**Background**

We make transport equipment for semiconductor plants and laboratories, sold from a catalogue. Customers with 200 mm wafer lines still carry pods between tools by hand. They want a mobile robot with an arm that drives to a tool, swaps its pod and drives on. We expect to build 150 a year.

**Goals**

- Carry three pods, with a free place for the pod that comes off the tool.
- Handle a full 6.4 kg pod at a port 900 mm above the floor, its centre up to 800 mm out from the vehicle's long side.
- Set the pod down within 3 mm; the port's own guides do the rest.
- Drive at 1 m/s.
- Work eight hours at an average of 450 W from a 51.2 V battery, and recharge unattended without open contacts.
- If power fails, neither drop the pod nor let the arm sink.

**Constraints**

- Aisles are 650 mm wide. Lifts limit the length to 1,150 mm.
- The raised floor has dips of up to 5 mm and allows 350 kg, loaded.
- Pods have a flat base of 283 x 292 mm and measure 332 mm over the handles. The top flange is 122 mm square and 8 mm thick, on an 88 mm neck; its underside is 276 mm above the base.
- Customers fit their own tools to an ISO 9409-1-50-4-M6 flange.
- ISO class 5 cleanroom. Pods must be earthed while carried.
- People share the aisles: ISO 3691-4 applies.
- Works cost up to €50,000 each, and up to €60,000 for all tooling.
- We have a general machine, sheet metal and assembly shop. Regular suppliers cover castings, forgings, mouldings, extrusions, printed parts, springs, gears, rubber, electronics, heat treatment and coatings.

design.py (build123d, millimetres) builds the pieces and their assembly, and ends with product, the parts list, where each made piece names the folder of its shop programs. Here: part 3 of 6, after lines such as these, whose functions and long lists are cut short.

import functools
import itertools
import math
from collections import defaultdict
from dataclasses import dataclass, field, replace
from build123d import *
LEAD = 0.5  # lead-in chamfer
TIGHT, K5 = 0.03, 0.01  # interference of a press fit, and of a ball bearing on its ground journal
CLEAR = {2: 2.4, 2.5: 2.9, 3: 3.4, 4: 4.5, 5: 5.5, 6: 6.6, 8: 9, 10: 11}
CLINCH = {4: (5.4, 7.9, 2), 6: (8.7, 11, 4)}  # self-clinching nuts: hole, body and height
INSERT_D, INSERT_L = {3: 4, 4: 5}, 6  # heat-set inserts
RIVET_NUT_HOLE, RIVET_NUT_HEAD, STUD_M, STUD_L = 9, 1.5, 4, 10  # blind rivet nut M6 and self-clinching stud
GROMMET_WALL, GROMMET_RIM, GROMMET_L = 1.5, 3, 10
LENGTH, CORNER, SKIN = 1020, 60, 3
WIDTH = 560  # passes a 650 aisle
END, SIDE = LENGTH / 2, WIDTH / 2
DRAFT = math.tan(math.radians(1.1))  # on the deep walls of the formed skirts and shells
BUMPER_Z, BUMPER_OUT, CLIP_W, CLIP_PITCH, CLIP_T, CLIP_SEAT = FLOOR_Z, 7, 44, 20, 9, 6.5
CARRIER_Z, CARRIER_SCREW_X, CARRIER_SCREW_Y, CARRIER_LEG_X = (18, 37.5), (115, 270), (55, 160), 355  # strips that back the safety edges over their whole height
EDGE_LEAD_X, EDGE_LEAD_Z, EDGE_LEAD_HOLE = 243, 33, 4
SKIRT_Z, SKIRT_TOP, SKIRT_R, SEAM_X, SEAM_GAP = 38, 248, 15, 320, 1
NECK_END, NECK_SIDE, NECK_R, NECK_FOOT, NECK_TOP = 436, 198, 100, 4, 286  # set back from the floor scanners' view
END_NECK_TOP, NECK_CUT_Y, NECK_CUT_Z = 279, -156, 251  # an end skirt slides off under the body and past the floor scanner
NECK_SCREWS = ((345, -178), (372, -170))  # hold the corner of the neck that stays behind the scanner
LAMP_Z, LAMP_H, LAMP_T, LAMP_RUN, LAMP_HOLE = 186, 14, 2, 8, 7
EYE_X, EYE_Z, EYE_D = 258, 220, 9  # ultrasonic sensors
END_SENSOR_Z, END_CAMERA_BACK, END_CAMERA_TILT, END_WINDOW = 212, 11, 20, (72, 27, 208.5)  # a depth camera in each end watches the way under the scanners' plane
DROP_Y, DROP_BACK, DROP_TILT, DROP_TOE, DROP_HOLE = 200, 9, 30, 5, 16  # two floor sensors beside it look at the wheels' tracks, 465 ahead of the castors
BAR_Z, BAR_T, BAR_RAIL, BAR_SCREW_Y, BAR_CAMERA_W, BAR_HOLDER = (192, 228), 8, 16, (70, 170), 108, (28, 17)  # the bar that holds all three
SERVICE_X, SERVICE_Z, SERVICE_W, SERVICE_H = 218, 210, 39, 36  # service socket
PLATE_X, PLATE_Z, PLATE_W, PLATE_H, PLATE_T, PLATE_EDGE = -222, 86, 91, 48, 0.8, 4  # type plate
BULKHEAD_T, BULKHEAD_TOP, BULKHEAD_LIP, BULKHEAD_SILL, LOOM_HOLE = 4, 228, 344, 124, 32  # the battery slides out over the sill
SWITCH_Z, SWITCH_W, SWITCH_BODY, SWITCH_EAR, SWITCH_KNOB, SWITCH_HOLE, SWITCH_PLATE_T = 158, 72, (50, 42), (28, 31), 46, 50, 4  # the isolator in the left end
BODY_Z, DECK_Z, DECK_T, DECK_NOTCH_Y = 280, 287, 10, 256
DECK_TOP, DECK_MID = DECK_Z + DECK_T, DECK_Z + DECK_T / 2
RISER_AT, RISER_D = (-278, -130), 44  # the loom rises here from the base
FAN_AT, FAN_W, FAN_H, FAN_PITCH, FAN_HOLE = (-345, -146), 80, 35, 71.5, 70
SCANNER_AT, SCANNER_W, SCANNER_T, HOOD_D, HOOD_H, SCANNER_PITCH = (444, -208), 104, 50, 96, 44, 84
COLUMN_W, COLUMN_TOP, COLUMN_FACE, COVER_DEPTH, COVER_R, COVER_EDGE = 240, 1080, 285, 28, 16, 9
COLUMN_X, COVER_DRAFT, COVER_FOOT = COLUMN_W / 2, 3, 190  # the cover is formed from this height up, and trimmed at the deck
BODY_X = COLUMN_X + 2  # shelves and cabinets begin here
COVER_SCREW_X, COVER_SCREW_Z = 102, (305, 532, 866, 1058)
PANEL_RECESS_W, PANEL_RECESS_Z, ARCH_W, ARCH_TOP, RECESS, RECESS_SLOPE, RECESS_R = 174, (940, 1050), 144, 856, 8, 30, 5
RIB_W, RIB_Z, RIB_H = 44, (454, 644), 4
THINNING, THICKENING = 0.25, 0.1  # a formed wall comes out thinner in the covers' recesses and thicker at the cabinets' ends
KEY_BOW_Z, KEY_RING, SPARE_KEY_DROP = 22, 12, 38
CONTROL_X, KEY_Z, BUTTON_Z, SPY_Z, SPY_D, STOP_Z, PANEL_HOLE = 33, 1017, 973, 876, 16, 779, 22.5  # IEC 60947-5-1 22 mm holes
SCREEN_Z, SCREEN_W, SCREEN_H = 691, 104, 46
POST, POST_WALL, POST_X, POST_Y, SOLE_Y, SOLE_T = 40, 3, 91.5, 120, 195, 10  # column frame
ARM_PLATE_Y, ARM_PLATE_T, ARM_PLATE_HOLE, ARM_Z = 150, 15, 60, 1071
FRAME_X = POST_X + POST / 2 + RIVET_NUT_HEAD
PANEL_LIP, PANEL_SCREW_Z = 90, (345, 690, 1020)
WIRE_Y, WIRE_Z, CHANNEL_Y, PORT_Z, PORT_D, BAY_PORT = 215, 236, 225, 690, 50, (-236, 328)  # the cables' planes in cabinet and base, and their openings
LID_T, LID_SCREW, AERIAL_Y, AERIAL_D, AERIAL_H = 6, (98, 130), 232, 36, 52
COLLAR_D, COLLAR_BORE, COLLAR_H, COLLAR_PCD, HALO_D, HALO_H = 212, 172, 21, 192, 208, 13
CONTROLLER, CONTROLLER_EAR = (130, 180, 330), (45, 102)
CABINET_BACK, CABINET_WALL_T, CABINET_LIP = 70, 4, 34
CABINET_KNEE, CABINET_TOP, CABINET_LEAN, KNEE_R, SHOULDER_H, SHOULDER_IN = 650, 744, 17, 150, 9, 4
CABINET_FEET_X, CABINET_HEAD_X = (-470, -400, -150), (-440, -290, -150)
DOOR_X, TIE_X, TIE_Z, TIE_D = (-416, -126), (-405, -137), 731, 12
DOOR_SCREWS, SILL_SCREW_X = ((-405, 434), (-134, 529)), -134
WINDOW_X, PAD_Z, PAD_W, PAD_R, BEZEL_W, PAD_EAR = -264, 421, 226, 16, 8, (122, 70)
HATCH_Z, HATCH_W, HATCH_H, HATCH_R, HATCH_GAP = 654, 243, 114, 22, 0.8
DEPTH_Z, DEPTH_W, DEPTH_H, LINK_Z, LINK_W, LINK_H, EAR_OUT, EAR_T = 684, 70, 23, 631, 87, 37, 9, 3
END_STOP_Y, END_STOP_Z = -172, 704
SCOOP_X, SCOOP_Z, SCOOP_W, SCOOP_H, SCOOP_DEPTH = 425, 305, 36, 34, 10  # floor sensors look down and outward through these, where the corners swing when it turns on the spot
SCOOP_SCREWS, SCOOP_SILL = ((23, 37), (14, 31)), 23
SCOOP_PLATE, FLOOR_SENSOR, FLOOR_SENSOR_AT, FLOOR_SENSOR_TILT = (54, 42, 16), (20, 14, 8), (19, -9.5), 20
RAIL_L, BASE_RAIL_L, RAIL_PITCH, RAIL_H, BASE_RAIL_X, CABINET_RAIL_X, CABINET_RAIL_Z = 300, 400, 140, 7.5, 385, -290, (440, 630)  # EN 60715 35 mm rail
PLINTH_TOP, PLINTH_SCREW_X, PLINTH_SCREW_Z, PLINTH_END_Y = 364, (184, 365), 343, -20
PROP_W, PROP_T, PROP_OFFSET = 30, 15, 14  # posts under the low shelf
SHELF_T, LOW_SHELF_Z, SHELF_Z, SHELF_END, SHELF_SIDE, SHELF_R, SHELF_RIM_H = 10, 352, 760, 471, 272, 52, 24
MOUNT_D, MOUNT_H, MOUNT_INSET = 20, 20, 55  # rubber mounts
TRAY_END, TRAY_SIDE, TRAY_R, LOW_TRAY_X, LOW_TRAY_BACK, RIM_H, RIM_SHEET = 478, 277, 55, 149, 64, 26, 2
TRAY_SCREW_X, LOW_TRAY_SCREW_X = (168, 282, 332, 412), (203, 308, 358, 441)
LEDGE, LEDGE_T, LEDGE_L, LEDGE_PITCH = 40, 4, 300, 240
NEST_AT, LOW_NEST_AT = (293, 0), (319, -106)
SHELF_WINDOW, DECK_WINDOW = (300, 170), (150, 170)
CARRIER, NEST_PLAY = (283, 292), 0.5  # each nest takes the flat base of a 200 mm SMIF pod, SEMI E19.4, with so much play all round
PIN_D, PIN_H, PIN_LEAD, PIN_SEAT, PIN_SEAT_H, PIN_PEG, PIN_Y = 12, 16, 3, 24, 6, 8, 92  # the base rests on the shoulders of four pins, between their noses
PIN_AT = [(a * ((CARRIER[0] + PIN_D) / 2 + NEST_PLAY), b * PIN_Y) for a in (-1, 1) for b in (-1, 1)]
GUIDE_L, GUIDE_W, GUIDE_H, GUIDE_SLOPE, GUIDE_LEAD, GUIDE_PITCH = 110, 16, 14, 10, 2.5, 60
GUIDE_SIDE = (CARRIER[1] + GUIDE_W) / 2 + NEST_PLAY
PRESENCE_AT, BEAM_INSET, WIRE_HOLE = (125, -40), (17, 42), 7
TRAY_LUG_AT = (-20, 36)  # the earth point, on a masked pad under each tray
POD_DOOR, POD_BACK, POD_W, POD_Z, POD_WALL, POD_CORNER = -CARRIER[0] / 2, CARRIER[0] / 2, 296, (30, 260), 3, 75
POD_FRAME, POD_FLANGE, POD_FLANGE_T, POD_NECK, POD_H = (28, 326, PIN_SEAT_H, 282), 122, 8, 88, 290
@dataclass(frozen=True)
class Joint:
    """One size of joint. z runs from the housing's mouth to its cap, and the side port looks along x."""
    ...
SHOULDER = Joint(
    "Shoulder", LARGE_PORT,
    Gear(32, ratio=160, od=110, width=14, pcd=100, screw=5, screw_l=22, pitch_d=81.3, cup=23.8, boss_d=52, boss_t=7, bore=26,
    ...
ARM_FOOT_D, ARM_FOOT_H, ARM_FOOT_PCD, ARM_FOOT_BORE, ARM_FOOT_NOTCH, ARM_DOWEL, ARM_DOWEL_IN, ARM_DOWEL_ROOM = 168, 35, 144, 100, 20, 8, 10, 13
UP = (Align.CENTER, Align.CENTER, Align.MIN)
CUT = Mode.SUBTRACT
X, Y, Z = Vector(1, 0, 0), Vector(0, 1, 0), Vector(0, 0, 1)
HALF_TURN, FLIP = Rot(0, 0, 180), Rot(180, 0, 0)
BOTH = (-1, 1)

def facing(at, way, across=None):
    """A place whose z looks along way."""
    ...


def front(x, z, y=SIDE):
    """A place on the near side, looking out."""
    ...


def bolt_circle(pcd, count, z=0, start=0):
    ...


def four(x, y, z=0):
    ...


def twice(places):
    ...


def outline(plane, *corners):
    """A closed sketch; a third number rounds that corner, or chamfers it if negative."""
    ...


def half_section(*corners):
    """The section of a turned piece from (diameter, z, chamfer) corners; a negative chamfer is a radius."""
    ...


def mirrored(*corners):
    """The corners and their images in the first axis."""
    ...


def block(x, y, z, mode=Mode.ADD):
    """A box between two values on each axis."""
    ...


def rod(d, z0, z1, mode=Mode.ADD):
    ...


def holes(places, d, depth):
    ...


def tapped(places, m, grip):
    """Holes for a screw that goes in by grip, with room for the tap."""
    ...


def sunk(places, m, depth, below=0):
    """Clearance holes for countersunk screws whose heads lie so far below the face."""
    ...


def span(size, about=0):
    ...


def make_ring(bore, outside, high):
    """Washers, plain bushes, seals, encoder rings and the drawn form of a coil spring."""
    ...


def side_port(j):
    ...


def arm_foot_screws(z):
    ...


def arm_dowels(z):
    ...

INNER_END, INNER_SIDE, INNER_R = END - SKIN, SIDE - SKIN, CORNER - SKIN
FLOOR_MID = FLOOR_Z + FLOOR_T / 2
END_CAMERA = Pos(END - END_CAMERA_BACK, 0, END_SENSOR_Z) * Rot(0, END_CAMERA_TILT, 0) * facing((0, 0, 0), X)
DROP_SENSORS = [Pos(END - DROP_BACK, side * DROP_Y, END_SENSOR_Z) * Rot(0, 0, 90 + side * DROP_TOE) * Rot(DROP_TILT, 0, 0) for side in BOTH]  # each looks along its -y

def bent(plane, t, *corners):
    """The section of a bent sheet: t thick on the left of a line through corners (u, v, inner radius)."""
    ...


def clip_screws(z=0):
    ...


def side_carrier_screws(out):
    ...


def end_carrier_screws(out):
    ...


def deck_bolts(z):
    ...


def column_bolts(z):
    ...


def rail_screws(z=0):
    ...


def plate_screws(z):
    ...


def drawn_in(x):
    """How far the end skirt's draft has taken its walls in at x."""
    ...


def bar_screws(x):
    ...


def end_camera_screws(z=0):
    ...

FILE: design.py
def make_sensor_bar():
    """Lies behind an end skirt, and aims the depth camera and the two floor sensors through it."""
    (holder, deep), (width, length, thick) = BAR_HOLDER, FLOOR_SENSOR
    with BuildPart() as bar:
        block((INNER_END - deep, INNER_END), span(BAR_CAMERA_W), BAR_Z)
        split(bisect_by=Plane(END_CAMERA))  # the seat of the camera's ears
        for side in BOTH:
            block((INNER_END - BAR_T, INNER_END), (side * BAR_CAMERA_W / 2, side * DROP_Y), span(BAR_RAIL, END_SENSOR_Z))
            block((INNER_END - deep, INNER_END), span(holder, side * DROP_Y), span(2 * (BAR_Z[1] - END_SENSOR_Z), END_SENSOR_Z))
        with BuildSketch(Plane(END_CAMERA)):
            RectangleRounded(DEPTH_W + 0.8, DEPTH_H + 0.8, DEPTH_H / 2)
        extrude(amount=deep, mode=CUT)
        with Locations(*DROP_SENSORS):
            block(span(width + 0.4), (0, 2 * length), span(thick + 0.4), CUT)
            block(span(width - 6), (-length, 0), span(thick - 2), CUT)
        holes(bar_screws(INNER_END), INSERT_D[3], BAR_T)
        holes(end_camera_screws(), INSERT_D[4], deep)
    return bar.part


def neck_screws(z):
    return [Pos(*spot, z) * FLIP for spot in NECK_SCREWS]


def make_neck_corner():
    """The piece of the neck behind a floor scanner. It stays under the deck when the end skirt comes off."""
    def plan(z, inset):
        start, end, side = SEAM_X + SEAM_GAP / 2, NECK_END - inset, NECK_SIDE - inset
        return outline(Plane.XY.offset(z), (start, drawn_in(start) - side), (end, drawn_in(end) - side, NECK_R - inset), (end, 0), (start, 0))

    low = NECK_CUT_Z + SEAM_GAP / 2
    with BuildPart() as corner:
        extrude(plan(low, 0), DECK_Z - low, Z)
        extrude(plan(low, SKIN), DECK_Z - SKIN - low, Z, mode=CUT)
        block((0, END), (NECK_CUT_Y - SEAM_GAP, SIDE), (0, DECK_Z), CUT)
        holes(neck_screws(DECK_Z - SKIN), CLEAR[4], SKIN)
    return corner.part


def make_blind_grommet():
    bore, rim = SWITCH_HOLE - 2 * GROMMET_WALL, SWITCH_HOLE + 2 * GROMMET_RIM
    with BuildPart() as grommet:  # its holding ribs are drawn smooth
        revolve(half_section((0, 2), (rim, 2, -1.2), (rim, 0), (SWITCH_HOLE, 0), (SWITCH_HOLE, -GROMMET_L, LEAD), (bore, -GROMMET_L), (bore, 0), (0, 0)), Axis.Z)
    return grommet.part


def make_corner_lamp():
    run = CORNER + LAMP_RUN + 2
    with BuildPart() as lamp:
        extrude(bent(Plane.XY, LAMP_T, (0, run), (0, 0, CORNER), (-run, -run * DRAFT)), LAMP_H / 2, both=True)
    return lamp.part


def make_side_edge_carrier():
    with BuildPart() as strip:
        block(span(2 * SEAM_X - CLIP_W), (-SIDE, -INNER_SIDE), CARRIER_Z)
        sunk(side_carrier_screws(SKIN), 4, SKIN)
        holes([front(EDGE_LEAD_X, EDGE_LEAD_Z)], EDGE_LEAD_HOLE, SKIN)
    return strip.part

def make_end_edge_carrier():
    start, (low, high) = SEAM_X + CLIP_W / 2, CARRIER_Z
    with BuildPart() as strip:
        extrude(bent(Plane.XY.offset(low), SKIN, (start, -SIDE), (END, -SIDE, INNER_R), (END, SIDE, INNER_R), (start, SIDE)), high - low)
        sunk(end_carrier_screws(SKIN), 4, SKIN)
        holes([facing((END, 0, EDGE_LEAD_Z), X)], EDGE_LEAD_HOLE, SKIN)
    return strip.part


def bumper_section(plane):
    return outline(plane, (0, BUMPER_Z), (BUMPER_OUT, BUMPER_Z, 6), (BUMPER_OUT, SKIRT_Z, 6), (0, SKIRT_Z))


def make_side_bumper():
    with BuildPart() as bumper:
        extrude(bumper_section(Plane((0, -SIDE, 0), -Y, -X)), SEAM_X - CLIP_W / 2, both=True)
    return bumper.part


def make_end_bumper():
    start = SEAM_X + CLIP_W / 2
    with BuildPart() as bumper:
        with BuildLine() as path:
            FilletPolyline((start, -SIDE), (END, -SIDE), (END, SIDE), (start, SIDE), radius=CORNER)
        sweep(bumper_section(Plane((start, -SIDE, 0), -Y, -X)), path.wire())
    return bumper.part


def make_bumper_clip():
    """Covers the joint between two lengths of the safety edge, and stays behind their faces; z looks out from the floor plate's edge."""
    low, high = (z - FLOOR_MID for z in CARRIER_Z)
    with BuildPart() as clip:
        extrude(outline(Plane.YZ, (low, 0), (high, 0), (high, CLIP_T, 3), (low, CLIP_T, 2)), CLIP_W / 2, both=True)
        with Locations(*clip_screws(CLIP_T)):
            CounterBoreHole(CLEAR[4] / 2, 4.25, CLIP_T - CLIP_SEAT, CLIP_T)
    return clip.part


def make_type_plate():
    with BuildPart() as plate:
        with BuildSketch():
            RectangleRounded(PLATE_W, PLATE_H, 3)
        extrude(amount=PLATE_T)
        holes(plate_screws(PLATE_T), CLEAR[2.5], PLATE_T)
    return plate.part


def make_service_socket():
    with BuildPart() as socket:
        with BuildSketch():
            RectangleRounded(SERVICE_W, SERVICE_H, 3)
        extrude(amount=3)
        block(span(SERVICE_W - 5), span(SERVICE_H - 5), (-26, 0))
        for y in span(15):
            block(span(18), span(8, y), (-8, 3), CUT)
    return socket.part


def make_skirt_eye():
    with BuildPart() as eye:
        revolve(half_section((0, -18), (EYE_D, -18, LEAD), (EYE_D, 0), (EYE_D + 3, 0), (EYE_D + 3, 1.5, LEAD), (0, 1.5)), Axis.Z)
    return eye.part


# ================================================================ body
COVER_BACK, PANEL_X = COLUMN_FACE - SKIN, FRAME_X + SKIN
SCANNER_Z = DECK_TOP + SCANNER_W / 2
FLOOR_SCANNER = Pos(*SCANNER_AT, DECK_TOP) * Rot(0, 0, 45) * FLIP
SIDE_SCANNER = front(0, SCANNER_Z, DECK_NOTCH_Y)
SHELF_TOP, LOW_SHELF_TOP = SHELF_Z + SHELF_T, LOW_SHELF_Z + SHELF_T
TRAY_TOP, LOW_TRAY_TOP = SHELF_TOP + MOUNT_H + SHELF_T, LOW_SHELF_TOP + MOUNT_H + SHELF_T
LOW_BACK = CABINET_BACK - 1  # the bay ends at the other side's cabinet
LIP_Y = -CABINET_BACK - CABINET_LIP + 11  # line of the cabinet wall's screws
CABINET_RAILS = [front(CABINET_RAIL_X, z, CABINET_BACK + CABINET_WALL_T) for z in CABINET_RAIL_Z]
PROPS = [*(Pos(x, PROP_T / 2 - INNER_SIDE) for x in PLINTH_SCREW_X), Pos(INNER_END - PROP_T / 2, PLINTH_END_Y) * Rot(0, 0, 90),
         *(Pos(x, LOW_BACK - PROP_T) * HALF_TURN for x in PLINTH_SCREW_X)]
MOUNTS = [Pos(x, side * (SHELF_SIDE - MOUNT_INSET)) for x in (BODY_X + MOUNT_INSET, SHELF_END - MOUNT_INSET) for side in BOTH]
LOW_MOUNTS = [Pos(x, y) for x in (LOW_TRAY_X + MOUNT_INSET, END - 2 * MOUNT_INSET - 30) for y in (MOUNT_INSET - SIDE, LOW_TRAY_BACK - MOUNT_INSET)]
BEAMS = [Pos(TRAY_END - BEAM_INSET[0], side * (TRAY_SIDE - BEAM_INSET[1])) * Rot(0, 0, 90 + 90 * side) for side in BOTH]
LOW_BEAMS = [Pos(END - BEAM_INSET[0], BEAM_INSET[1] - SIDE), Pos(END - BEAM_INSET[0], LOW_TRAY_BACK - 16) * HALF_TURN]
GUIDES = twice([Pos(0, -GUIDE_SIDE)])
TRAY_LUG = Pos(*TRAY_LUG_AT, -SHELF_T) * Rot(0, 0, 90) * FLIP
SHELF_RISER = Pos(BODY_X + 100, 150)  # the nest's wires drop into the cabinet here


def at_height(places, z):
    return [Pos(0, 0, z) * p for p in places]


def scanner_screws(z=0):
    return [Pos(side * SCANNER_PITCH / 2, -SCANNER_PITCH / 2, z) for side in BOTH]


def scanner_feet(z):
    return [Pos(side * SCANNER_PITCH / 3, SCANNER_T / 2 - DECK_NOTCH_Y, z) * FLIP for side in BOTH]


def fan_screws(z):
    return [Pos(*FAN_AT) * p for p in four(FAN_PITCH / 2, FAN_PITCH / 2, z)]


def wall_feet(z):
    return [Pos(x, LIP_Y, z) for x in CABINET_FEET_X]


def wall_heads(z):
    return [Pos(x, LIP_Y, z) for x in CABINET_HEAD_X]


def scoop_sills(x, out):
    """Screws into the deck's edge, either side of a scoop."""
    return [front(x + side * SCOOP_SILL, DECK_MID, INNER_SIDE + out) for side in BOTH]


def sill_screws(out):
    """The cabinet shell's screws into the deck's edge."""
    return [front(SILL_SCREW_X, DECK_MID, INNER_SIDE + out), *scoop_sills(-SCOOP_X, out)]


def plinth_screws(z, out):
    return [*(front(x, z, INNER_SIDE + out) for x in PLINTH_SCREW_X), facing((INNER_END + out, PLINTH_END_Y, z), X)]


def prop_bolts(z):
    return [Pos(0, 0, z) * p * Pos(PROP_OFFSET, 0) for p in PROPS]


def make_deck():
    with BuildPart() as deck:
        with BuildSketch(Plane.XY.offset(DECK_Z)):
            RectangleRounded(2 * INNER_END, 2 * INNER_SIDE, INNER_R)
            with GridLocations(0, WIDTH, 1, 2):  # the column covers hang past the deck
                RectangleRounded(2 * BODY_X, 2 * (SIDE - DECK_NOTCH_Y), 1, mode=CUT)
            with Locations(*twice([Pos(BODY_X + DECK_WINDOW[0] * 0.7, -DECK_WINDOW[1] / 3)])):  # lightens the deck under the low shelves
                RectangleRounded(*DECK_WINDOW, 20, mode=CUT)
            with GridLocations(2 * SCOOP_X, 2 * INNER_SIDE, 2, 2):
                RectangleRounded(SCOOP_W + 2, 2 * (SCOOP_DEPTH - SKIN + 1), 0.8, mode=CUT)
        extrude(amount=DECK_T)
        for spot, d in ((SCANNER_AT, HOOD_D + 1), (FAN_AT, FAN_HOLE)):
            holes(twice([Pos(*spot, DECK_TOP)]), d, DECK_T)
        holes([Pos(*RISER_AT, DECK_TOP)], RISER_D, DECK_T)
        sunk(twice(deck_bolts(DECK_TOP)), 8, DECK_T)
        holes(twice(column_bolts(DECK_TOP)), CLEAR[8], DECK_T)
        sunk(twice([FLOOR_SCANNER * p for p in scanner_screws(DECK_T)] + scanner_feet(DECK_Z)), 5, DECK_T)
        holes(twice(fan_screws(DECK_TOP) + neck_screws(DECK_Z)), 4, DECK_T)
        sunk(twice([p * FLIP for p in prop_bolts(DECK_Z)]), 6, DECK_T)
        holes(twice(wall_feet(DECK_TOP)), 6, DECK_T)
        tapped(twice(sill_screws(0) + plinth_screws(DECK_MID, 0) + scoop_sills(SCOOP_X, 0)), 3, 5)
    return deck.part


def controller_screws(z):
    return four(*CONTROLLER_EAR, z)


def make_column_sole():
    with BuildPart() as sole:
        with BuildSketch(Plane.XY.offset(DECK_TOP)):
            RectangleRounded(2 * FRAME_X, 2 * SOLE_Y, 8)
        extrude(amount=SOLE_T)
        holes(twice(column_bolts(DECK_TOP + SOLE_T)), CLEAR[8], SOLE_T)
        holes(controller_screws(DECK_TOP + SOLE_T), 6, SOLE_T)
    return sole.part


POST_Z = (DECK_TOP + SOLE_T, ARM_Z - ARM_PLATE_T)
POST_NUTS = [facing((POST / 2, 0, z), X) for z in PANEL_SCREW_Z]


def make_column_post():
    with BuildPart() as post:
        with BuildSketch(Plane.XY.offset(POST_Z[0])):
            RectangleRounded(POST, POST, 2 * POST_WALL)
            RectangleRounded(POST - 2 * POST_WALL, POST - 2 * POST_WALL, POST_WALL, mode=CUT)
        extrude(amount=POST_Z[1] - POST_Z[0])
        holes(POST_NUTS, RIVET_NUT_HOLE, POST_WALL)
        holes([facing((-POST / 2, 0, PANEL_SCREW_Z[0]), -X)], 5.5, POST_WALL)  # vent
    return post.part


def collar_screws(z):
    return bolt_circle(COLLAR_PCD, 4, z)


HALO_WIRE = Rot(0, 0, 20) * Pos(COLLAR_PCD / 2, 0)


def make_arm_plate():
    with BuildPart() as plate:
        with BuildSketch(Plane.XY.offset(POST_Z[1])):
            RectangleRounded(2 * FRAME_X, 2 * ARM_PLATE_Y, 10)
            Circle(ARM_PLATE_HOLE / 2, mode=CUT)
        extrude(amount=ARM_PLATE_T)
        holes(arm_foot_screws(ARM_Z), 10, ARM_PLATE_T)
        holes(arm_dowels(ARM_Z), ARM_DOWEL, ARM_DOWEL_IN)
        tapped(collar_screws(ARM_Z) + four(*LID_SCREW, ARM_Z), 4, 7)
        holes(at_height([HALO_WIRE], ARM_Z), WIRE_HOLE, ARM_PLATE_T)
    return plate.part


def panel_screws(x):
    return [facing((x, side * POST_Y, z), X) for z in PANEL_SCREW_Z for side in BOTH]


def ledge_screws(x):
    return [facing((x, y, SHELF_Z - LEDGE * 0.6), X) for y in span(LEDGE_PITCH, LOW_BACK - LEDGE_L / 2 - 10)]


def cover_screws(y, sides=BOTH):
    return [front(side * COVER_SCREW_X, z, y) for z in COVER_SCREW_Z for side in sides]


def lip_screws(y):
    """The covers' screws in the two lips of one column panel."""
    return cover_screws(y, [1]) + [HALF_TURN * p for p in cover_screws(y, [-1])]


PANEL_PORT = facing((PANEL_X, WIRE_Y, PORT_Z), X)


def make_column_panel():
    with BuildPart() as panel:
        extrude(bent(Plane.XY.offset(DECK_TOP), SKIN, (PANEL_LIP, -COVER_BACK), (PANEL_X, -COVER_BACK, SKIN), (PANEL_X, COVER_BACK, SKIN), (PANEL_LIP, COVER_BACK)), ARM_Z - DECK_TOP)
        for side in BOTH:  # clear of the covers' round corners
            block(span(COLUMN_W), (side * (COLUMN_FACE - COVER_DEPTH), side * COLUMN_FACE), (ARM_Z - 4, ARM_Z), CUT)
        holes(panel_screws(PANEL_X), CLEAR[6], SKIN)
        holes(ledge_screws(PANEL_X), CLINCH[6][0], SKIN)
        holes([PANEL_PORT], PORT_D, SKIN)
        holes(lip_screws(COVER_BACK), CLINCH[4][0], SKIN)
    return panel.part


def make_column_lid():
    with BuildPart() as lid:
        with BuildSketch(Plane.XY.offset(ARM_Z)):
            RectangleRounded(2 * PANEL_X, 2 * (COLUMN_FACE - COVER_DEPTH) - 1, 3)
            Circle(COLLAR_D / 2 + 0.5, mode=CUT)
        extrude(amount=LID_T)
        sunk(four(*LID_SCREW, ARM_Z + LID_T), 4, LID_T)
        holes(twice([Pos(0, -AERIAL_Y, ARM_Z + LID_T)]), 12, LID_T)
    return lid.part


def make_collar():
    """The black ring round the arm's foot; the light ring lies on it."""
    with BuildPart() as collar:
        revolve(half_section((COLLAR_BORE, 0), (COLLAR_D, 0), (COLLAR_D, COLLAR_H + LID_T, 1), (COLLAR_BORE, COLLAR_H + LID_T)), Axis.Z)
        with Locations(*collar_screws(COLLAR_H + LID_T)):
            CounterBoreHole(CLEAR[4] / 2, 4.25, 9, COLLAR_H + LID_T)
        holes(at_height([HALO_WIRE], COLLAR_H + LID_T), WIRE_HOLE, COLLAR_H + LID_T)
    return collar.part


def make_light_ring():
    with BuildPart() as ring:
        revolve(half_section((COLLAR_BORE, 0), (HALO_D, 0), (HALO_D - 8, HALO_H, -6), (COLLAR_BORE, HALO_H)), Axis.Z)
    return ring.part


def make_aerial():
    with BuildPart() as dome:
        revolve(half_section((0, -LID_T), (12, -LID_T), (12, 0), (AERIAL_D + 10, 0), (AERIAL_D + 10, 2), (AERIAL_D + 2, 8, -8), (AERIAL_D - 4, AERIAL_H, -14), (0, AERIAL_H)), Axis.Z)
    return dome.part


def rounded_on(y, width, heights, radius, grow):
    with BuildSketch(Plane.XZ.offset(y)) as sketch:
        with Locations((0, sum(heights) / 2)):
            RectangleRounded(width + 2 * grow, heights[1] - heights[0] + 2 * grow, radius + grow)
    return sketch.sketch


def column_body(inset, past=0):
    """The solid behind a column cover, so far under its skin: two recesses with sloping sides, and a rib in the lower one."""
    recess = RECESS if inset else RECESS + THINNING
    shapes = ((COLUMN_FACE, recess, PANEL_RECESS_W, PANEL_RECESS_Z, 25), (COLUMN_FACE, recess, ARCH_W, (COVER_FOOT + 20, ARCH_TOP), ARCH_W / 2 - 8),
              (COLUMN_FACE - recess, -RIB_H, RIB_W, RIB_Z, RIB_W / 2 - 3))
    back = COVER_DEPTH + past
    with BuildPart() as body:
        foot = rounded_on(COLUMN_FACE - back, COLUMN_W, (COVER_FOOT, COLUMN_TOP), COVER_R, back * math.tan(math.radians(COVER_DRAFT)) - inset)
        extrude(foot, back - inset, taper=COVER_DRAFT)
        fillet(body.edges().group_by(Axis.Y)[0], COVER_EDGE - inset)
        for y, depth, *plan in shapes:
            sunken = math.copysign(inset, depth)
            rim = rounded_on(y - inset, *plan, sunken * math.tan(math.radians(RECESS_SLOPE / 2)))
            with BuildPart(mode=Mode.PRIVATE) as pad:
                extrude(rim, abs(depth))
                draft(pad.faces() - pad.faces().filter_by(Plane.XZ), Plane.XZ.offset(y - inset), 90 - RECESS_SLOPE)
            tool = mirror(pad.part, Plane.XZ.offset(y - inset), mode=Mode.PRIVATE) if depth > 0 else pad.part
            add(tool, mode=CUT if depth > 0 else Mode.ADD)
            for face, radius in zip(tool.faces().filter_by(Plane.XZ).sort_by(SortBy.AREA), (RECESS_R + sunken, RECESS_R - sunken)):
                fillet(body.edges().filter_by(lambda e: face.outer_wire().distance_to(e.position_at(0.5)) < 0.001), radius)
    return body.part


def column_controls(z=0):
    """Key switches, buttons, the stop button and the small camera."""
    sunken = COLUMN_FACE - RECESS - THINNING + z
    return {"keys": [front(side * CONTROL_X, KEY_Z, sunken) for side in BOTH], "buttons": [front(side * CONTROL_X, BUTTON_Z, sunken) for side in BOTH],
            "stop": [front(0, STOP_Z, sunken)], "spy": [front(0, SPY_Z, COLUMN_FACE + z)], "screen": [front(0, SCREEN_Z, sunken)]}


def window(x, z, width, high, radius):
    """An opening in the near side."""
    with BuildSketch(Plane.XZ.offset(SIDE + 1)) as sketch:
        with Locations((x, z)):
            RectangleRounded(width, high, radius)
    return sketch.sketch


def screen_window():
    return window(0, SCREEN_Z, SCREEN_W - 5.4, SCREEN_H - 5.4, 3.5)


def make_column_cover():
    controls = column_controls()
    with BuildPart() as cover:
        add(column_body(0))
        add(column_body(SKIN, 1), mode=CUT)
        split(bisect_by=Plane.XY.offset(BODY_Z))
        holes(cover_screws(COLUMN_FACE), CLEAR[4], SKIN)
        holes(controls["keys"] + controls["buttons"] + controls["stop"], PANEL_HOLE, SKIN)
        holes(controls["spy"], SPY_D + 0.5, SKIN)
        holes([front(0, SCANNER_Z, COLUMN_FACE)], HOOD_D + 2, COVER_DEPTH)
        extrude(screen_window(), -COVER_DEPTH, mode=CUT)
    return cover.part


def make_shelf_ledge():
    with BuildPart() as ledge:
        extrude(outline(Plane.XZ.offset(10 - LOW_BACK), (PANEL_X, SHELF_Z), (PANEL_X + LEDGE, SHELF_Z), (PANEL_X + LEDGE, SHELF_Z - LEDGE_T), (PANEL_X + LEDGE_T, SHELF_Z - LEDGE_T),
                        (PANEL_X + LEDGE_T, SHELF_Z - LEDGE), (PANEL_X, SHELF_Z - LEDGE)), LEDGE_L)
        holes(ledge_screws(PANEL_X + LEDGE_T), CLEAR[6], LEDGE_T)
        holes(ledge_heads(SHELF_Z), CLINCH[6][0], LEDGE_T)
    return ledge.part


def ledge_heads(z):
    return [Pos(PANEL_X + LEDGE * 0.6, y, z) for y in span(LEDGE_PITCH - 60, LOW_BACK - LEDGE_L / 2 - 10)]


def lean(z):
    """How far the cabinet's end has leant in at that height."""
    return max(z - CABINET_KNEE, 0) * math.tan(math.radians(CABINET_LEAN))


def cabinet_body(inset, past=0):
    """The solid inside a cabinet shell, so far under its skin: a round corner that leans in above the knee, and a sloping shoulder."""
    def plan(z, more):
        x, y = lean(z) - END + inset + more, inset + more - SIDE
        return outline(Plane.XY.offset(z), (x, y, CORNER - inset - more), (0, y), (0, 0), (x + y * DRAFT, 0))

    slope, shoulder = SHOULDER_IN / SHOULDER_H, CABINET_TOP + SHOULDER_H
    crease = CABINET_TOP - inset / 2
    with BuildPart() as body:
        with BuildLine(Plane.XZ) as path:
            FilletPolyline((0, BODY_Z - past), (0, CABINET_KNEE), (lean(crease), crease), radius=KNEE_R)
        sweep(plan(BODY_Z - past, 0), path.wire(), normal=Z)
        loft([plan(crease, 0), plan(shoulder + past, slope * (shoulder + past - crease))], ruled=True)
        block((-LENGTH, past - BODY_X), (-WIDTH, past - CABINET_BACK), (0, COLUMN_TOP), Mode.INTERSECT)
    return body.part


END_WAY = Vector(-1, -DRAFT, math.tan(math.radians(CABINET_LEAN))).normalized()
END_STOP = facing((lean(END_STOP_Z) - END - (SIDE + END_STOP_Y) * DRAFT, END_STOP_Y, END_STOP_Z), END_WAY, END_WAY.cross(Z))


def door_screws(y):
    return [front(x, z, y) for x, z in DOOR_SCREWS]


def tie_places(y):
    return [front(x, TIE_Z, y) for x in TIE_X]


def scoop_window(x):
    return window(x, SCOOP_Z, SCOOP_W + 0.6, SCOOP_H + 0.6, 3.5)


def scoop_screws(at):
    return [at * Pos(side * x, y) for x, y in SCOOP_SCREWS for side in BOTH]


def cabinet_windows():
    pad = PAD_W + 2 * BEZEL_W + 0.6
    return window(WINDOW_X, PAD_Z, pad, pad, PAD_R + BEZEL_W), window(WINDOW_X, HATCH_Z, HATCH_W + 2 * HATCH_GAP, HATCH_H + 2 * HATCH_GAP, HATCH_R + HATCH_GAP), scoop_window(-SCOOP_X)


def make_cabinet_shell():
    with BuildPart() as shell:
        add(cabinet_body(0))
        add(cabinet_body(SKIN, 1), mode=CUT)
        for opening in cabinet_windows():
            extrude(opening, -3 * SKIN, mode=CUT)
        holes(sill_screws(SKIN) + scoop_screws(front(-SCOOP_X, SCOOP_Z)) + door_screws(SIDE) + tie_places(SIDE), CLEAR[3], 2 * SKIN)
        holes([END_STOP * Pos(0, 0, 1)], PANEL_HOLE, 2 * SKIN)
    return shell.part


def pad_screws(z=0):
    return four(*PAD_EAR, z)


def ear_screws(width, z=0):
    return [Pos(side * (width / 2 + EAR_OUT), 0, z) for side in BOTH]


DOOR_BACK = INNER_SIDE - SKIN
PAD, DEPTH_CAMERA, LINK_UNIT = (front(WINDOW_X, z, DOOR_BACK) for z in (PAD_Z, DEPTH_Z, LINK_Z))


def door_studs(z):
    """The charging pad, the depth camera and the optical link each hang on studs."""
    return [PAD * p for p in pad_screws(z)] + [DEPTH_CAMERA * p for p in ear_screws(DEPTH_W, z)] + [LINK_UNIT * p for p in ear_screws(LINK_W, z)]


def sensor_windows():
    return [window(WINDOW_X, DEPTH_Z, DEPTH_W + 0.6, DEPTH_H + 0.6, DEPTH_H / 2), window(WINDOW_X, LINK_Z, LINK_W + 0.6, LINK_H + 0.6, 3)]


def make_cabinet_door():
    """The plate behind the shell that carries the charging pad and the sensors."""
    left, right = DOOR_X
    notch = (SCOOP_PLATE[0] / 2 + 2 - SCOOP_X, SCOOP_Z + SCOOP_PLATE[1] + 2)
    with BuildPart() as door:
        extrude(outline(Plane.XZ.offset(DOOR_BACK), (notch[0], DECK_TOP + 0.5, 2), (right, DECK_TOP + 0.5, 3), (right, CABINET_TOP - 3, 3), (left, CABINET_TOP - 3, 3), (left, notch[1], 3),
                        (*notch, 3)), SKIN)
        for opening in (window(WINDOW_X, PAD_Z, PAD_W + 0.6, PAD_W + 0.6, PAD_R), *sensor_windows()):
            extrude(opening, -3 * SKIN, mode=CUT)
        holes(door_screws(INNER_SIDE), 3, SKIN)
        holes(door_studs(SKIN), STUD_M, SKIN)
        holes(tie_places(INNER_SIDE), CLEAR[3], SKIN)
    return door.part


def make_hatch():
    with BuildPart() as hatch:
        extrude(window(WINDOW_X, HATCH_Z, HATCH_W, HATCH_H, HATCH_R).moved(Pos(0, 1, 0)), -SKIN)
        for opening in sensor_windows():
            extrude(opening, -3 * SKIN, mode=CUT)
    return hatch.part


def make_pad_bezel():
    with BuildPart() as bezel:
        with BuildSketch():
            RectangleRounded(PAD_W + 2 * BEZEL_W, PAD_W + 2 * BEZEL_W, PAD_R + BEZEL_W)
            RectangleRounded(PAD_W + 0.6, PAD_W + 0.6, PAD_R, mode=CUT)
        extrude(amount=SKIN)
    return bezel.part


TIE_L = DOOR_BACK - CABINET_BACK - CABINET_WALL_T


def make_cabinet_tie():
    with BuildPart() as tie:
        rod(TIE_D, 0, TIE_L)
        tapped([FLIP, Pos(0, 0, TIE_L)], 3, 8)
    return tie.part


def make_cabinet_wall():
    t, back, lip, end, neck = CABINET_WALL_T, -CABINET_BACK, -CABINET_BACK - CABINET_LIP, 1 - END, CABINET_TOP - 4
    with BuildPart() as wall:
        extrude(bent(Plane.YZ, t, (lip, DECK_TOP), (back, DECK_TOP, t), (back, SHELF_Z, t), (lip, SHELF_Z)), -END)
        extrude(outline(Plane.XZ, (-BODY_X, DECK_TOP), (-BODY_X, SHELF_Z), (6 - SHELF_END, SHELF_Z), (6 - SHELF_END, neck), (end + lean(neck), neck), (end, CABINET_KNEE, KNEE_R),
                        (end, DECK_TOP)), SIDE, mode=Mode.INTERSECT)
        holes(wall_feet(DECK_TOP + t), CLEAR[6], t)
        holes(wall_heads(SHELF_Z), CLINCH[6][0], t)
        holes([front(*BAY_PORT, CABINET_BACK + t)], LOOM_HOLE, t)
        holes([rail * p for rail in CABINET_RAILS for p in rail_screws()], 4, t)
        sunk([p * FLIP for p in tie_places(CABINET_BACK)], 3, t)
    return wall.part


SENSOR_SEAT = Pos(0, *FLOOR_SENSOR_AT) * Rot(-FLOOR_SENSOR_TILT, 0, 0)  # the sensor looks along -y


def make_sensor_scoop():
    """A flush insert. The sensor in its back plate leans so that its beam leaves the scoop and passes the skirt."""
    top, (wide, high, back), (width, _, thick) = SCOOP_H / 2, SCOOP_PLATE, FLOOR_SENSOR
    with BuildPart() as scoop:
        with BuildSketch():
            RectangleRounded(SCOOP_W, SCOOP_H, 3.5)
        extrude(amount=-SCOOP_DEPTH)
        block(span(wide), (DECK_TOP + 0.5 - SCOOP_Z, high), (-back, -SKIN))
        for y, across, deep in ((3 - top, SCOOP_W - 4, 0.5), (top - 9, SCOOP_W - 14, back - 3)):
            with BuildSketch(Plane.XZ.offset(-y)):
                Rectangle(across, 2 * deep)
        loft(ruled=True, mode=CUT)
        block(span(SCOOP_W - 12), (top - 7, top - 3), (-SCOOP_DEPTH, 0), CUT)
        with Locations(SENSOR_SEAT):
            block(span(width + 0.4), (0, high), (-back, thick / 2), CUT)
            block(span(width - 6), (-top, 0), span(thick - 2), CUT)
        holes(scoop_screws(Pos(0, 0, -SKIN)), INSERT_D[3], back - SKIN)
    return scoop.part


def make_floor_sensor():
    width, length, thick = FLOOR_SENSOR
    with BuildPart() as sensor:
        block(span(width), (0, length), span(thick))
    return sensor.part


def make_plinth():
    with BuildPart() as plinth:
        extrude(bent(Plane.XY.offset(BODY_Z), SKIN, (BODY_X, -SIDE), (END, -SIDE, INNER_R), (END, LOW_BACK)), PLINTH_TOP - BODY_Z)
        extrude(scoop_window(SCOOP_X), -2 * SKIN, mode=CUT)
        holes(plinth_screws(DECK_MID, SKIN) + plinth_screws(PLINTH_SCREW_Z, SKIN) + scoop_sills(SCOOP_X, SKIN) + scoop_screws(front(SCOOP_X, SCOOP_Z)), CLEAR[3], SKIN)
    return plinth.part


def make_shelf_post():
    with BuildPart() as post:
        block(span(PROP_W, PROP_OFFSET / 2), span(PROP_T), (DECK_TOP, LOW_SHELF_Z))
        tapped([Pos(PROP_OFFSET, 0, LOW_SHELF_Z), Pos(PROP_OFFSET, 0, DECK_TOP) * FLIP], 6, 10)
        tapped([front(0, PLINTH_SCREW_Z, PROP_T / 2)], 3, 5)
    return post.part


def nest_wires(nest, beams):
    """Where the wires of a nest's sensors go down."""
    return [Pos(*nest) * Pos(*PRESENCE_AT) * Pos(-32, 0), *(Pos(-22, 0) * b * Pos(0, 13) for b in beams)]


def make_low_shelf():
    with BuildPart() as shelf:
        extrude(outline(Plane.XY.offset(LOW_SHELF_Z), (BODY_X, -INNER_SIDE), (INNER_END, -INNER_SIDE, INNER_R), (INNER_END, LOW_BACK), (BODY_X, LOW_BACK)), SHELF_T)
        sunk(prop_bolts(LOW_SHELF_TOP), 6, SHELF_T)
        holes(at_height(LOW_MOUNTS, LOW_SHELF_TOP), 6, SHELF_T)
        with BuildSketch(Plane.XY.offset(LOW_SHELF_Z)):  # hidden by the tray
            with Locations(LOW_NEST_AT):
                RectangleRounded(*SHELF_WINDOW, 20)
        extrude(amount=SHELF_T, mode=CUT)
    return shelf.part


def tongue(z, end, side, radius, inset):
    """The outline of an upper shelf or tray, so far inside its rim."""
    return outline(Plane.XY.offset(z), *mirrored((BODY_X, side - inset), (end - inset, side - inset, radius - inset)))


def make_upper_shelf():
    with BuildPart() as shelf:
        extrude(tongue(SHELF_Z, SHELF_END, SHELF_SIDE, SHELF_R, RIM_SHEET), SHELF_T)
        sunk(ledge_heads(SHELF_TOP) + [HALF_TURN * p for p in wall_heads(SHELF_TOP)], 6, SHELF_T)
        holes(at_height(MOUNTS, SHELF_TOP), 6, SHELF_T)
        holes(at_height([SHELF_RISER], SHELF_TOP), LOOM_HOLE, SHELF_T)
    return shelf.part


def u_rim(top, high, end, side, radius):
    with BuildPart() as rim:
        extrude(bent(Plane.XY.offset(top), RIM_SHEET, (BODY_X, -side), (end, -side, radius - RIM_SHEET), (end, side, radius - RIM_SHEET), (BODY_X, side)), -high)
    return rim.part


def make_shelf_rim():
    return u_rim(SHELF_TOP, SHELF_RIM_H, SHELF_END, SHELF_SIDE, SHELF_R)


def tray_screws(inset):
    z = TRAY_TOP - SHELF_T / 2
    return [*(facing((x, side * (TRAY_SIDE - inset), z), side * Y) for side in BOTH for x in TRAY_SCREW_X), *(facing((TRAY_END - inset, y, z), X) for y in span(TRAY_SIDE))]


def low_tray_screws(inset):
    z = LOW_TRAY_TOP - SHELF_T / 2
    return [*(front(x, z, SIDE - inset) for x in LOW_TRAY_SCREW_X), *(facing((END - inset, y, z), X) for y in span(TRAY_SIDE / 2, LOW_NEST_AT[1]))]


def guide_screws(z=0):
    return [Pos(side * GUIDE_PITCH / 2, 0, z) for side in BOTH]


def drill_nest(top, nest, mounts, beams):
    """The holes of a tray: rubber mounts, locating pins, guides, earth lug and sensors."""
    centre = Pos(*nest, top)
    sunk(at_height(mounts, top), 6, SHELF_T)
    holes([centre * Pos(*p) for p in PIN_AT], PIN_PEG, SHELF_T)
    holes([centre * TRAY_LUG] + [centre * g * p for g in GUIDES for p in guide_screws()], 4, SHELF_T)
    holes([centre * Pos(*PRESENCE_AT), *at_height(beams, top)], 3, SHELF_T)
    holes(at_height(nest_wires(nest, beams), top), WIRE_HOLE, SHELF_T)


def make_upper_tray():
    with BuildPart() as tray:
        extrude(tongue(TRAY_TOP, TRAY_END, TRAY_SIDE, TRAY_R, RIM_SHEET), -SHELF_T)
        drill_nest(TRAY_TOP, NEST_AT, MOUNTS, BEAMS)
        tapped(tray_screws(RIM_SHEET), 3, 6)
    return tray.part


def make_upper_tray_rim():
    with BuildPart() as rim:
        add(u_rim(TRAY_TOP, RIM_H, TRAY_END, TRAY_SIDE, TRAY_R))
        holes(tray_screws(0), CLEAR[3], RIM_SHEET)
    return rim.part


def make_low_tray():
    end, side = END - RIM_SHEET, SIDE - RIM_SHEET
    with BuildPart() as tray:
        extrude(outline(Plane.XY.offset(LOW_TRAY_TOP), (LOW_TRAY_X, -side), (end, -side, CORNER - RIM_SHEET), (end, LOW_TRAY_BACK, 3), (LOW_TRAY_X, LOW_TRAY_BACK, 3)), -SHELF_T)
        drill_nest(LOW_TRAY_TOP, LOW_NEST_AT, LOW_MOUNTS, LOW_BEAMS)
        tapped(low_tray_screws(RIM_SHEET), 3, 6)
    return tray.part


def make_low_tray_rim():
    with BuildPart() as rim:
        extrude(bent(Plane.XY.offset(LOW_TRAY_TOP), RIM_SHEET, (LOW_TRAY_X, -SIDE), (END, -SIDE, CORNER - RIM_SHEET), (END, LOW_TRAY_BACK)), -RIM_H)
        holes(low_tray_screws(0), CLEAR[3], RIM_SHEET)
    return rim.part


def make_nest_guide():
    half, side = GUIDE_L / 2, GUIDE_W / 2
    with BuildPart() as guide:
        extrude(outline(Plane.XZ, (-half, 0), (half, 0), (half, 3), (half - GUIDE_SLOPE, GUIDE_H, 4), (GUIDE_SLOPE - half, GUIDE_H, 4), (-half, 3)), side, both=True)
        extrude(outline(Plane.YZ, (-side, 0), (side, 0), (side, GUIDE_H, -GUIDE_LEAD), (-side, GUIDE_H, -GUIDE_LEAD)), half, both=True, mode=Mode.INTERSECT)  # leads the pod in
        with Locations(*guide_screws(GUIDE_H)):
            CounterBoreHole(CLEAR[4] / 2, 4.25, 6, GUIDE_H)
    return guide.part


def make_nest_pin():
    """Its nose leads the pod in. Pressed into a bare hole of the earthed tray, it drains the pod's charge."""
    with BuildPart() as pin:
        revolve(half_section((0, 1 - SHELF_T), (PIN_PEG + TIGHT, 1 - SHELF_T, LEAD), (PIN_PEG + TIGHT, 0), (PIN_SEAT, 0), (PIN_SEAT, PIN_SEAT_H, LEAD), (PIN_D, PIN_SEAT_H),
                             (PIN_D, PIN_H - 2 * PIN_LEAD), (PIN_D - 2 * PIN_LEAD, PIN_H), (0, PIN_H)), Axis.Z)
    return pin.part


# ---------------------------------------------------------------- bought parts of the body
def make_rubber_mount():
    with BuildPart() as mount:
        revolve(half_section((0, -SHELF_T), (6, -SHELF_T, LEAD), (6, 0), (MOUNT_D, 0), (MOUNT_D, 2), (MOUNT_D - 2, MOUNT_H / 2), (MOUNT_D, MOUNT_H - 2), (MOUNT_D, MOUNT_H),
                             (6, MOUNT_H), (6, MOUNT_H - 8), (0, MOUNT_H - 8)), Axis.Z)
    return mount.part


def make_presence_sensor():
    with BuildPart() as sensor:
        block((-20, 8), span(14), (0, 2))
        block((-20, -5), span(14), (0, 5))
        holes([Pos(0, 0, 2)], CLEAR[3], 2)
    return sensor.part

def make_beam_sensor():
    with BuildPart() as sensor:
        block(span(16), (-6, 20), (0, 2))
        extrude(outline(Plane.XZ.offset(-6), (-9, 0), (9, 0), (9, 24, -4), (-9, 24, -4)), -14)
        holes([Pos(0, 0, 2)], CLEAR[3], 2)
    return sensor.part


def make_scanner():
    """Its origin is the foot of the hood; the flat side looks along -y."""
    half = SCANNER_W / 2
    with BuildPart() as scanner:
        extrude(outline(Plane.XY, (-half, -half, 3), (half, -half, 3), (half, half, half - 1), (-half, half, half - 1)), -SCANNER_T)
        revolve(half_section((0, 0), (HOOD_D, 0), (HOOD_D, HOOD_H - 22), (HOOD_D - 16, HOOD_H - 20), (HOOD_D - 4, HOOD_H - 5), (HOOD_D - 4, HOOD_H, -3), (56, HOOD_H), (54, HOOD_H - 1),
                             (0, HOOD_H - 1)), Axis.Z)
        holes(scanner_screws() + [SIDE_SCANNER.inverse() * p for p in scanner_feet(DECK_TOP)], 5, 9)
    return scanner.part


def make_fan():
    with BuildPart() as fan:
        with BuildSketch():
            RectangleRounded(FAN_W, FAN_W, 4)
            Circle(FAN_W / 2 - 2, mode=CUT)
            with GridLocations(FAN_PITCH, FAN_PITCH, 2, 2):
                Circle(CLEAR[4] / 2, mode=CUT)
        extrude(amount=FAN_H)
        rod(FAN_W / 2.4, 2, FAN_H - 10)
        with Locations((0, 0, 13)), PolarLocations(FAN_W / 3.1, 7):
            Box(FAN_W / 3.6, 18, 1.2, rotation=(40, 0, 0))
        for z in (2, FAN_H - 11):  # a finger guard on each side
            with Locations((0, 0, z)):
                with PolarLocations(0, 3):
                    Box(FAN_W - 2, 3, 3)
                for d in (48, 62):
                    add(make_ring(d - 3, d, 1))
    return fan.part


def make_rail(length):
    with BuildPart() as rail:
        extrude(outline(Plane.YZ, (-13.5, 0), (13.5, 0), (13.5, RAIL_H - 1), (17.5, RAIL_H - 1), (17.5, RAIL_H), (12.5, RAIL_H), (12.5, 1), (-12.5, 1), (-12.5, RAIL_H), (-17.5, RAIL_H),
                        (-17.5, RAIL_H - 1), (-13.5, RAIL_H - 1)), length / 2, both=True)
        holes(rail_screws(1), CLEAR[4], 1)
    return rail.part


def make_rail_unit(width, tall, deep, fins=0):
    """An electrical unit whose catches grip the rail's lips; its terminals lie on the two steps."""
    half, step = tall / 2, RAIL_H + 0.6 * deep
    with BuildPart() as unit:
        extrude(outline(Plane.YZ, (-half, 3), (-17, 3), (-17, RAIL_H - 1), (-17.5, RAIL_H - 1), (-17.5, RAIL_H), (17.5, RAIL_H), (17.5, RAIL_H - 1), (17, RAIL_H - 1), (17, 3), (half, 3),
                        (half, step), (half - 14, step), (half - 14, RAIL_H + deep, -2), (14 - half, RAIL_H + deep, -2), (14 - half, step), (-half, step)), width / 2, both=True)
        if fins:
            with Locations((0, 0, RAIL_H + deep)), GridLocations(width / (fins + 1), 0, fins, 1):
                Box(3, tall, 0.5 * deep, mode=CUT)
    return unit.part


def make_arm_controller():
    width, length, high = CONTROLLER
    with BuildPart() as box:
        Box(width, length, high, align=UP)
        fillet(box.edges().filter_by(Axis.Y).group_by(Axis.Z)[-1], 4)
        block(span(width), span(2 * CONTROLLER_EAR[1] + 20), (0, 3))
        holes(controller_screws(3), CLEAR[6], 3)
        with Locations((0, 0, high / 3)), GridLocations(12, length, 8, 2):
            Box(4, 4, high / 2, mode=CUT)  # vents
    return box.part


def make_charging_pad():
    with BuildPart() as pad:
        with BuildSketch(Plane.XY.offset(2 * SKIN - 1)):
            RectangleRounded(PAD_W, PAD_W, PAD_R)
        extrude(amount=-36)
        block(span(2 * PAD_EAR[0] + 14), span(2 * PAD_EAR[1] + 20), (-EAR_T, 0))
        holes(pad_screws(), CLEAR[STUD_M], EAR_T)
    return pad.part


def make_door_sensor(width, high, radius):
    with BuildPart() as sensor:
        with BuildSketch(Plane.XY.offset(2 * SKIN + 1)):
            RectangleRounded(width, high, radius)
        extrude(amount=-32)
        with BuildSketch(Plane.XY.offset(2 * SKIN + 1)):  # window
            RectangleRounded(width - 8, high - 8, max(radius - 4.2, 1))
        extrude(amount=-1.5, mode=CUT)
        block(span(width + 2 * EAR_OUT + 10), span(12), (-EAR_T, 0))
        holes(ear_screws(width), CLEAR[STUD_M], EAR_T)
    return sensor.part


def barrel_fitting(d, behind, *head):
    """A panel fitting with a threaded barrel; head gives its section in front of the panel."""
    with BuildPart() as fitting:
        revolve(half_section((0, -behind), (d, -behind, LEAD), (d, 0), *head), Axis.Z)
    return fitting.part


def make_stop_button():
    return barrel_fitting(22, 42, (28, 0), (28, 10), (38, 11), (38, 21, -5), (0, 22))


def make_stop_guard():
    with BuildPart() as guard:
        revolve(half_section((PANEL_HOLE, 0), (72, 0), (70, 4), (60, 17, -1.5), (52, 17, -1.5), (48, 2), (PANEL_HOLE, 2)), Axis.Z)
    return guard.part


def make_key_switch():
    """With its key in the lock, and the spare key hanging from it on a ring."""
    with BuildPart() as switch:
        add(barrel_fitting(22, 40, (29, 0), (28, 6, 1), (16, 6), (16, 9), (0, 9)))
        block(span(2), span(7), (9, 14))
        block(span(2), (-SPARE_KEY_DROP, -24), span(5, KEY_BOW_Z))
        for y, bow, hole_y in ((0, 19, 0), (-KEY_RING - 7, 14, -KEY_RING - 4)):
            with Locations(facing((0, y, KEY_BOW_Z), X)):
                rod(bow, -1, 1)
            with Locations(facing((0, hole_y, KEY_BOW_Z), X)):
                rod(5, -1, 1, CUT)
        with Locations((0, -KEY_RING / 2 - 2, KEY_BOW_Z)):
            Torus(KEY_RING / 2, 0.6)
    return switch.part


def make_push_button():
    return barrel_fitting(22, 32, (27, 0), (25, 2.5), (20, 2.5), (20, 4, 0.8), (0, 4))


def make_spy_camera():
    return barrel_fitting(SPY_D, 28, (22, 0), (21, 3), (13, 3), (11, 1), (0, 1.5))


def make_screen():
    with BuildPart() as screen:
        with BuildSketch():
            RectangleRounded(SCREEN_W, SCREEN_H, 3)
        extrude(amount=4)
        block(span(SCREEN_W - 14), span(SCREEN_H - 14), (3, 4), CUT)
        with BuildSketch():
            RectangleRounded(SCREEN_W - 6, SCREEN_H - 6, 3.5)
        extrude(amount=-24)
    return screen.part


# ---------------------------------------------------------------- the cargo: a pod for 200 mm wafers on a base of the SMIF size, its door toward -x
POD_BASE, POD_COMB, POD_SLOTS, POD_RIBS = (PIN_SEAT_H, 17), (-72, 82), 25, 7
WAFER_D, WAFER_LEDGE, POD_REAR_COMB_Y = 200, 12, 30  # the combs reach so far under a wafer


def pod_plan(z, inset, door):
    return outline(Plane.XY.offset(z), *mirrored((door, POD_W / 2 - inset), (POD_BACK - inset, POD_W / 2 - inset, POD_CORNER - inset)))


def make_pod_shell():
    (deep, wide, low, high), (floor, roof) = POD_FRAME, POD_Z
    with BuildPart() as shell:
        extrude(pod_plan(floor, 0, POD_DOOR + deep), roof - floor)
        fillet(shell.edges().filter_by(Plane.XY).filter_by_position(Axis.X, POD_DOOR + deep + 1, POD_BACK + 1), 8)
        with BuildSketch(Plane.YZ.offset(POD_DOOR)):  # door frame
            with Locations((0, (low + high) / 2)):
                RectangleRounded(wide, high - low, 16)
        extrude(amount=deep)
        block((POD_DOOR + deep, POD_BACK), span(CARRIER[1]), POD_BASE)  # base plate and its ribs
        for x in (-90, -20, 85):
            block(span(22, x), span(CARRIER[1] - 70), (POD_BASE[1], floor))
        with Locations((POD_DOOR + deep, 0, (floor + roof) / 2)), Locations(Plane.XZ), GridLocations(0, (roof - floor) / POD_RIBS, 1, POD_RIBS):  # ribs behind the frame
            Box(deep, POD_WALL, wide - 6)
        extrude(pod_plan(floor + POD_WALL, POD_WALL + 1, POD_DOOR), roof - floor - 2 * POD_WALL, mode=CUT)
        block((POD_DOOR, POD_DOOR + deep - 4), span(wide - 16), (low + 8, high - 8), CUT)
    return shell.part


def make_pod_door():
    deep, wide, low, high = POD_FRAME
    with BuildPart() as door:
        block((POD_DOOR + 1, POD_DOOR + deep - 4), span(wide - 17), (low + 8, high - 8.5))
        with Locations(Plane.YZ.offset(POD_DOOR + 1)), Locations((0, (low + high) / 2)), GridLocations(wide / 2 - 14, high / 3 - 8, 2, 3):
            Box(wide / 2 - 24, high / 3 - 16, 2 * (deep - 9), mode=CUT)
    return door.part


def make_pod_combs():
    low, high = POD_Z[0] + POD_WALL, POD_Z[1] - POD_WALL
    wall, rear = WAFER_D / 2 + 1, POD_BACK - POD_WALL - 1
    levels = [low + k * (high - low) / (POD_SLOTS + 1) for k in range(1, POD_SLOTS + 1)]
    with BuildPart() as combs:
        block(POD_COMB, (wall, wall + POD_WALL), (low, high))
        block((rear - POD_WALL, rear), span(24, POD_REAR_COMB_Y), (low, high))
        with Locations(*[(0, 0, z) for z in levels]):
            block(POD_COMB, (WAFER_D / 2 - WAFER_LEDGE, wall), span(2))
            block((rear - 22, rear), span(24, POD_REAR_COMB_Y), span(2))
        mirror(about=Plane.XZ)
    return combs.part


def make_pod_handles():
    with BuildPart() as handles:
        extrude(outline(Plane.XZ.offset(POD_W / 2), (-84, 56, 6), (28, 44, 6), (30, 204, 6), (-18, 204, 6), (-18, 182, 3), (-6, 178), (-6, 92, 4), (-84, 92, 6)), 18)
        block((2, 22), (-POD_W / 2 - 18, -POD_W / 2 - 6), (100, 172), CUT)
        mirror(about=Plane.XZ)
    return handles.part


def make_pod_flange():
    with BuildPart() as flange:
        with BuildSketch(Plane.XY.offset(POD_Z[1])):
            RectangleRounded(POD_NECK, POD_NECK, 12)
        extrude(amount=POD_H - POD_FLANGE_T - POD_Z[1])
        with BuildSketch(Plane.XY.offset(POD_H - POD_FLANGE_T)):
            RectangleRounded(POD_FLANGE, POD_FLANGE, 9)
            with PolarLocations(POD_FLANGE / 2, 4):
                Rectangle(12, 12, rotation=45, mode=CUT)
        extrude(amount=POD_FLANGE_T)
        holes([Pos(0, 0, POD_H)], 30, 14)
    return flange.part


# ================================================================ assembly
PLACES, BODIES, JOINS = defaultdict(list), defaultdict(list, frame=[]), []
JOINTS, DRIVES, COUPLES, STOPS, SPRINGS, WHEELS = [], [], [], [], [], []
SCREW_KINDS = {"Cap": "ISO4762", "Flat": "ISO10642", "Button": "ISO7380"}


def numbers(vector):
    return [round(v, 4) for v in vector]


def point(frame, *at):
    return numbers((frame * Pos(*at)).position)


def heading(frame, way=Z):
    return numbers((frame * Pos(Vector(way))).position - frame.position)


@dataclass
class Bench:
    """A run of assembly steps. Places are given in its frame, and a piece comes in along its own z unless another way is named."""
    frame: Location = field(default_factory=Location)
    body: str = "frame"
    steps: list = field(default_factory=list)

    def place(self, name, at=Pos(), body=None):
        PLACES[name].append(self.frame * at)
        copy = f"{name}-{len(PLACES[name])}"
        BODIES[body or self.body].append(copy)
        return copy

    def step(self, copies, at=Pos(), way=Z, travel=300):
        if isinstance(way, list):
            self.steps.append({"put": copies, "path": [heading(self.frame * at, move) for move in way]})
        else:
            self.steps.append({"put": copies, "from": heading(self.frame * at, way), "travel": travel})

    def put(self, name, at=Pos(), way=Z, travel=300, body=None, **joins):
        copy = self.place(name, at, body)
        self.step([copy], at, way, travel)
        for how, others in joins.items():
            JOINS.extend([copy, other, how] for other in ([others] if isinstance(others, str) else others))
        return copy

    def several(self, name, places, travel=60, body=None):
        by_way = defaultdict(list)
        for at in places:
            by_way[tuple(heading(self.frame * at))].append(self.place(name, at, body))
        self.steps += [{"put": copies, "from": list(way), "travel": travel} for way, copies in by_way.items()]
        return [copy for copies in by_way.values() for copy in copies]

    def pressed(self, name, places, into, how="press"):
        JOINS.extend([copy, into, how] for copy in self.several(name, places, 20))

    def screws(self, kind, m, length, places, body=None):
        return self.several(f"{kind} screw M{m}x{length}", places, length + 20, body)

    def group(self, name, bench, way=Z, travel=300):
        """Brings in what was built on another bench, along a way in that bench's frame."""
        self.steps.append({"group": name, "steps": bench.steps})
        last = Bench(bench.frame)
        last.step([f"@{name}"], way=way, travel=travel)
        self.steps += last.steps

    def aside(self, at=Pos(), body=None):
        return Bench(self.frame * at, body or self.body)


def hinge(name, on, moves, frame, way=Z, **more):
    JOINTS.append({"name": name, "type": "hinge", "on": on, "moves": moves, "at": point(frame), "axis": heading(frame, way), **more})


# ---------------------------------------------------------------- the arm's chain
@dataclass
class ArmAxis:
    name: str
    size: Joint
    housing: Location
    output: Location
    housing_body: str
    output_body: str
    angle: float
    limit: float
    speed: float

    mouth = property(lambda a: a.output * Pos(0, 0, -a.size.stand))  # the face of the port that takes its spigot
    port = property(lambda a: a.housing * side_port(a.size))
    carries_housing = property(lambda a: a.size is SHOULDER)
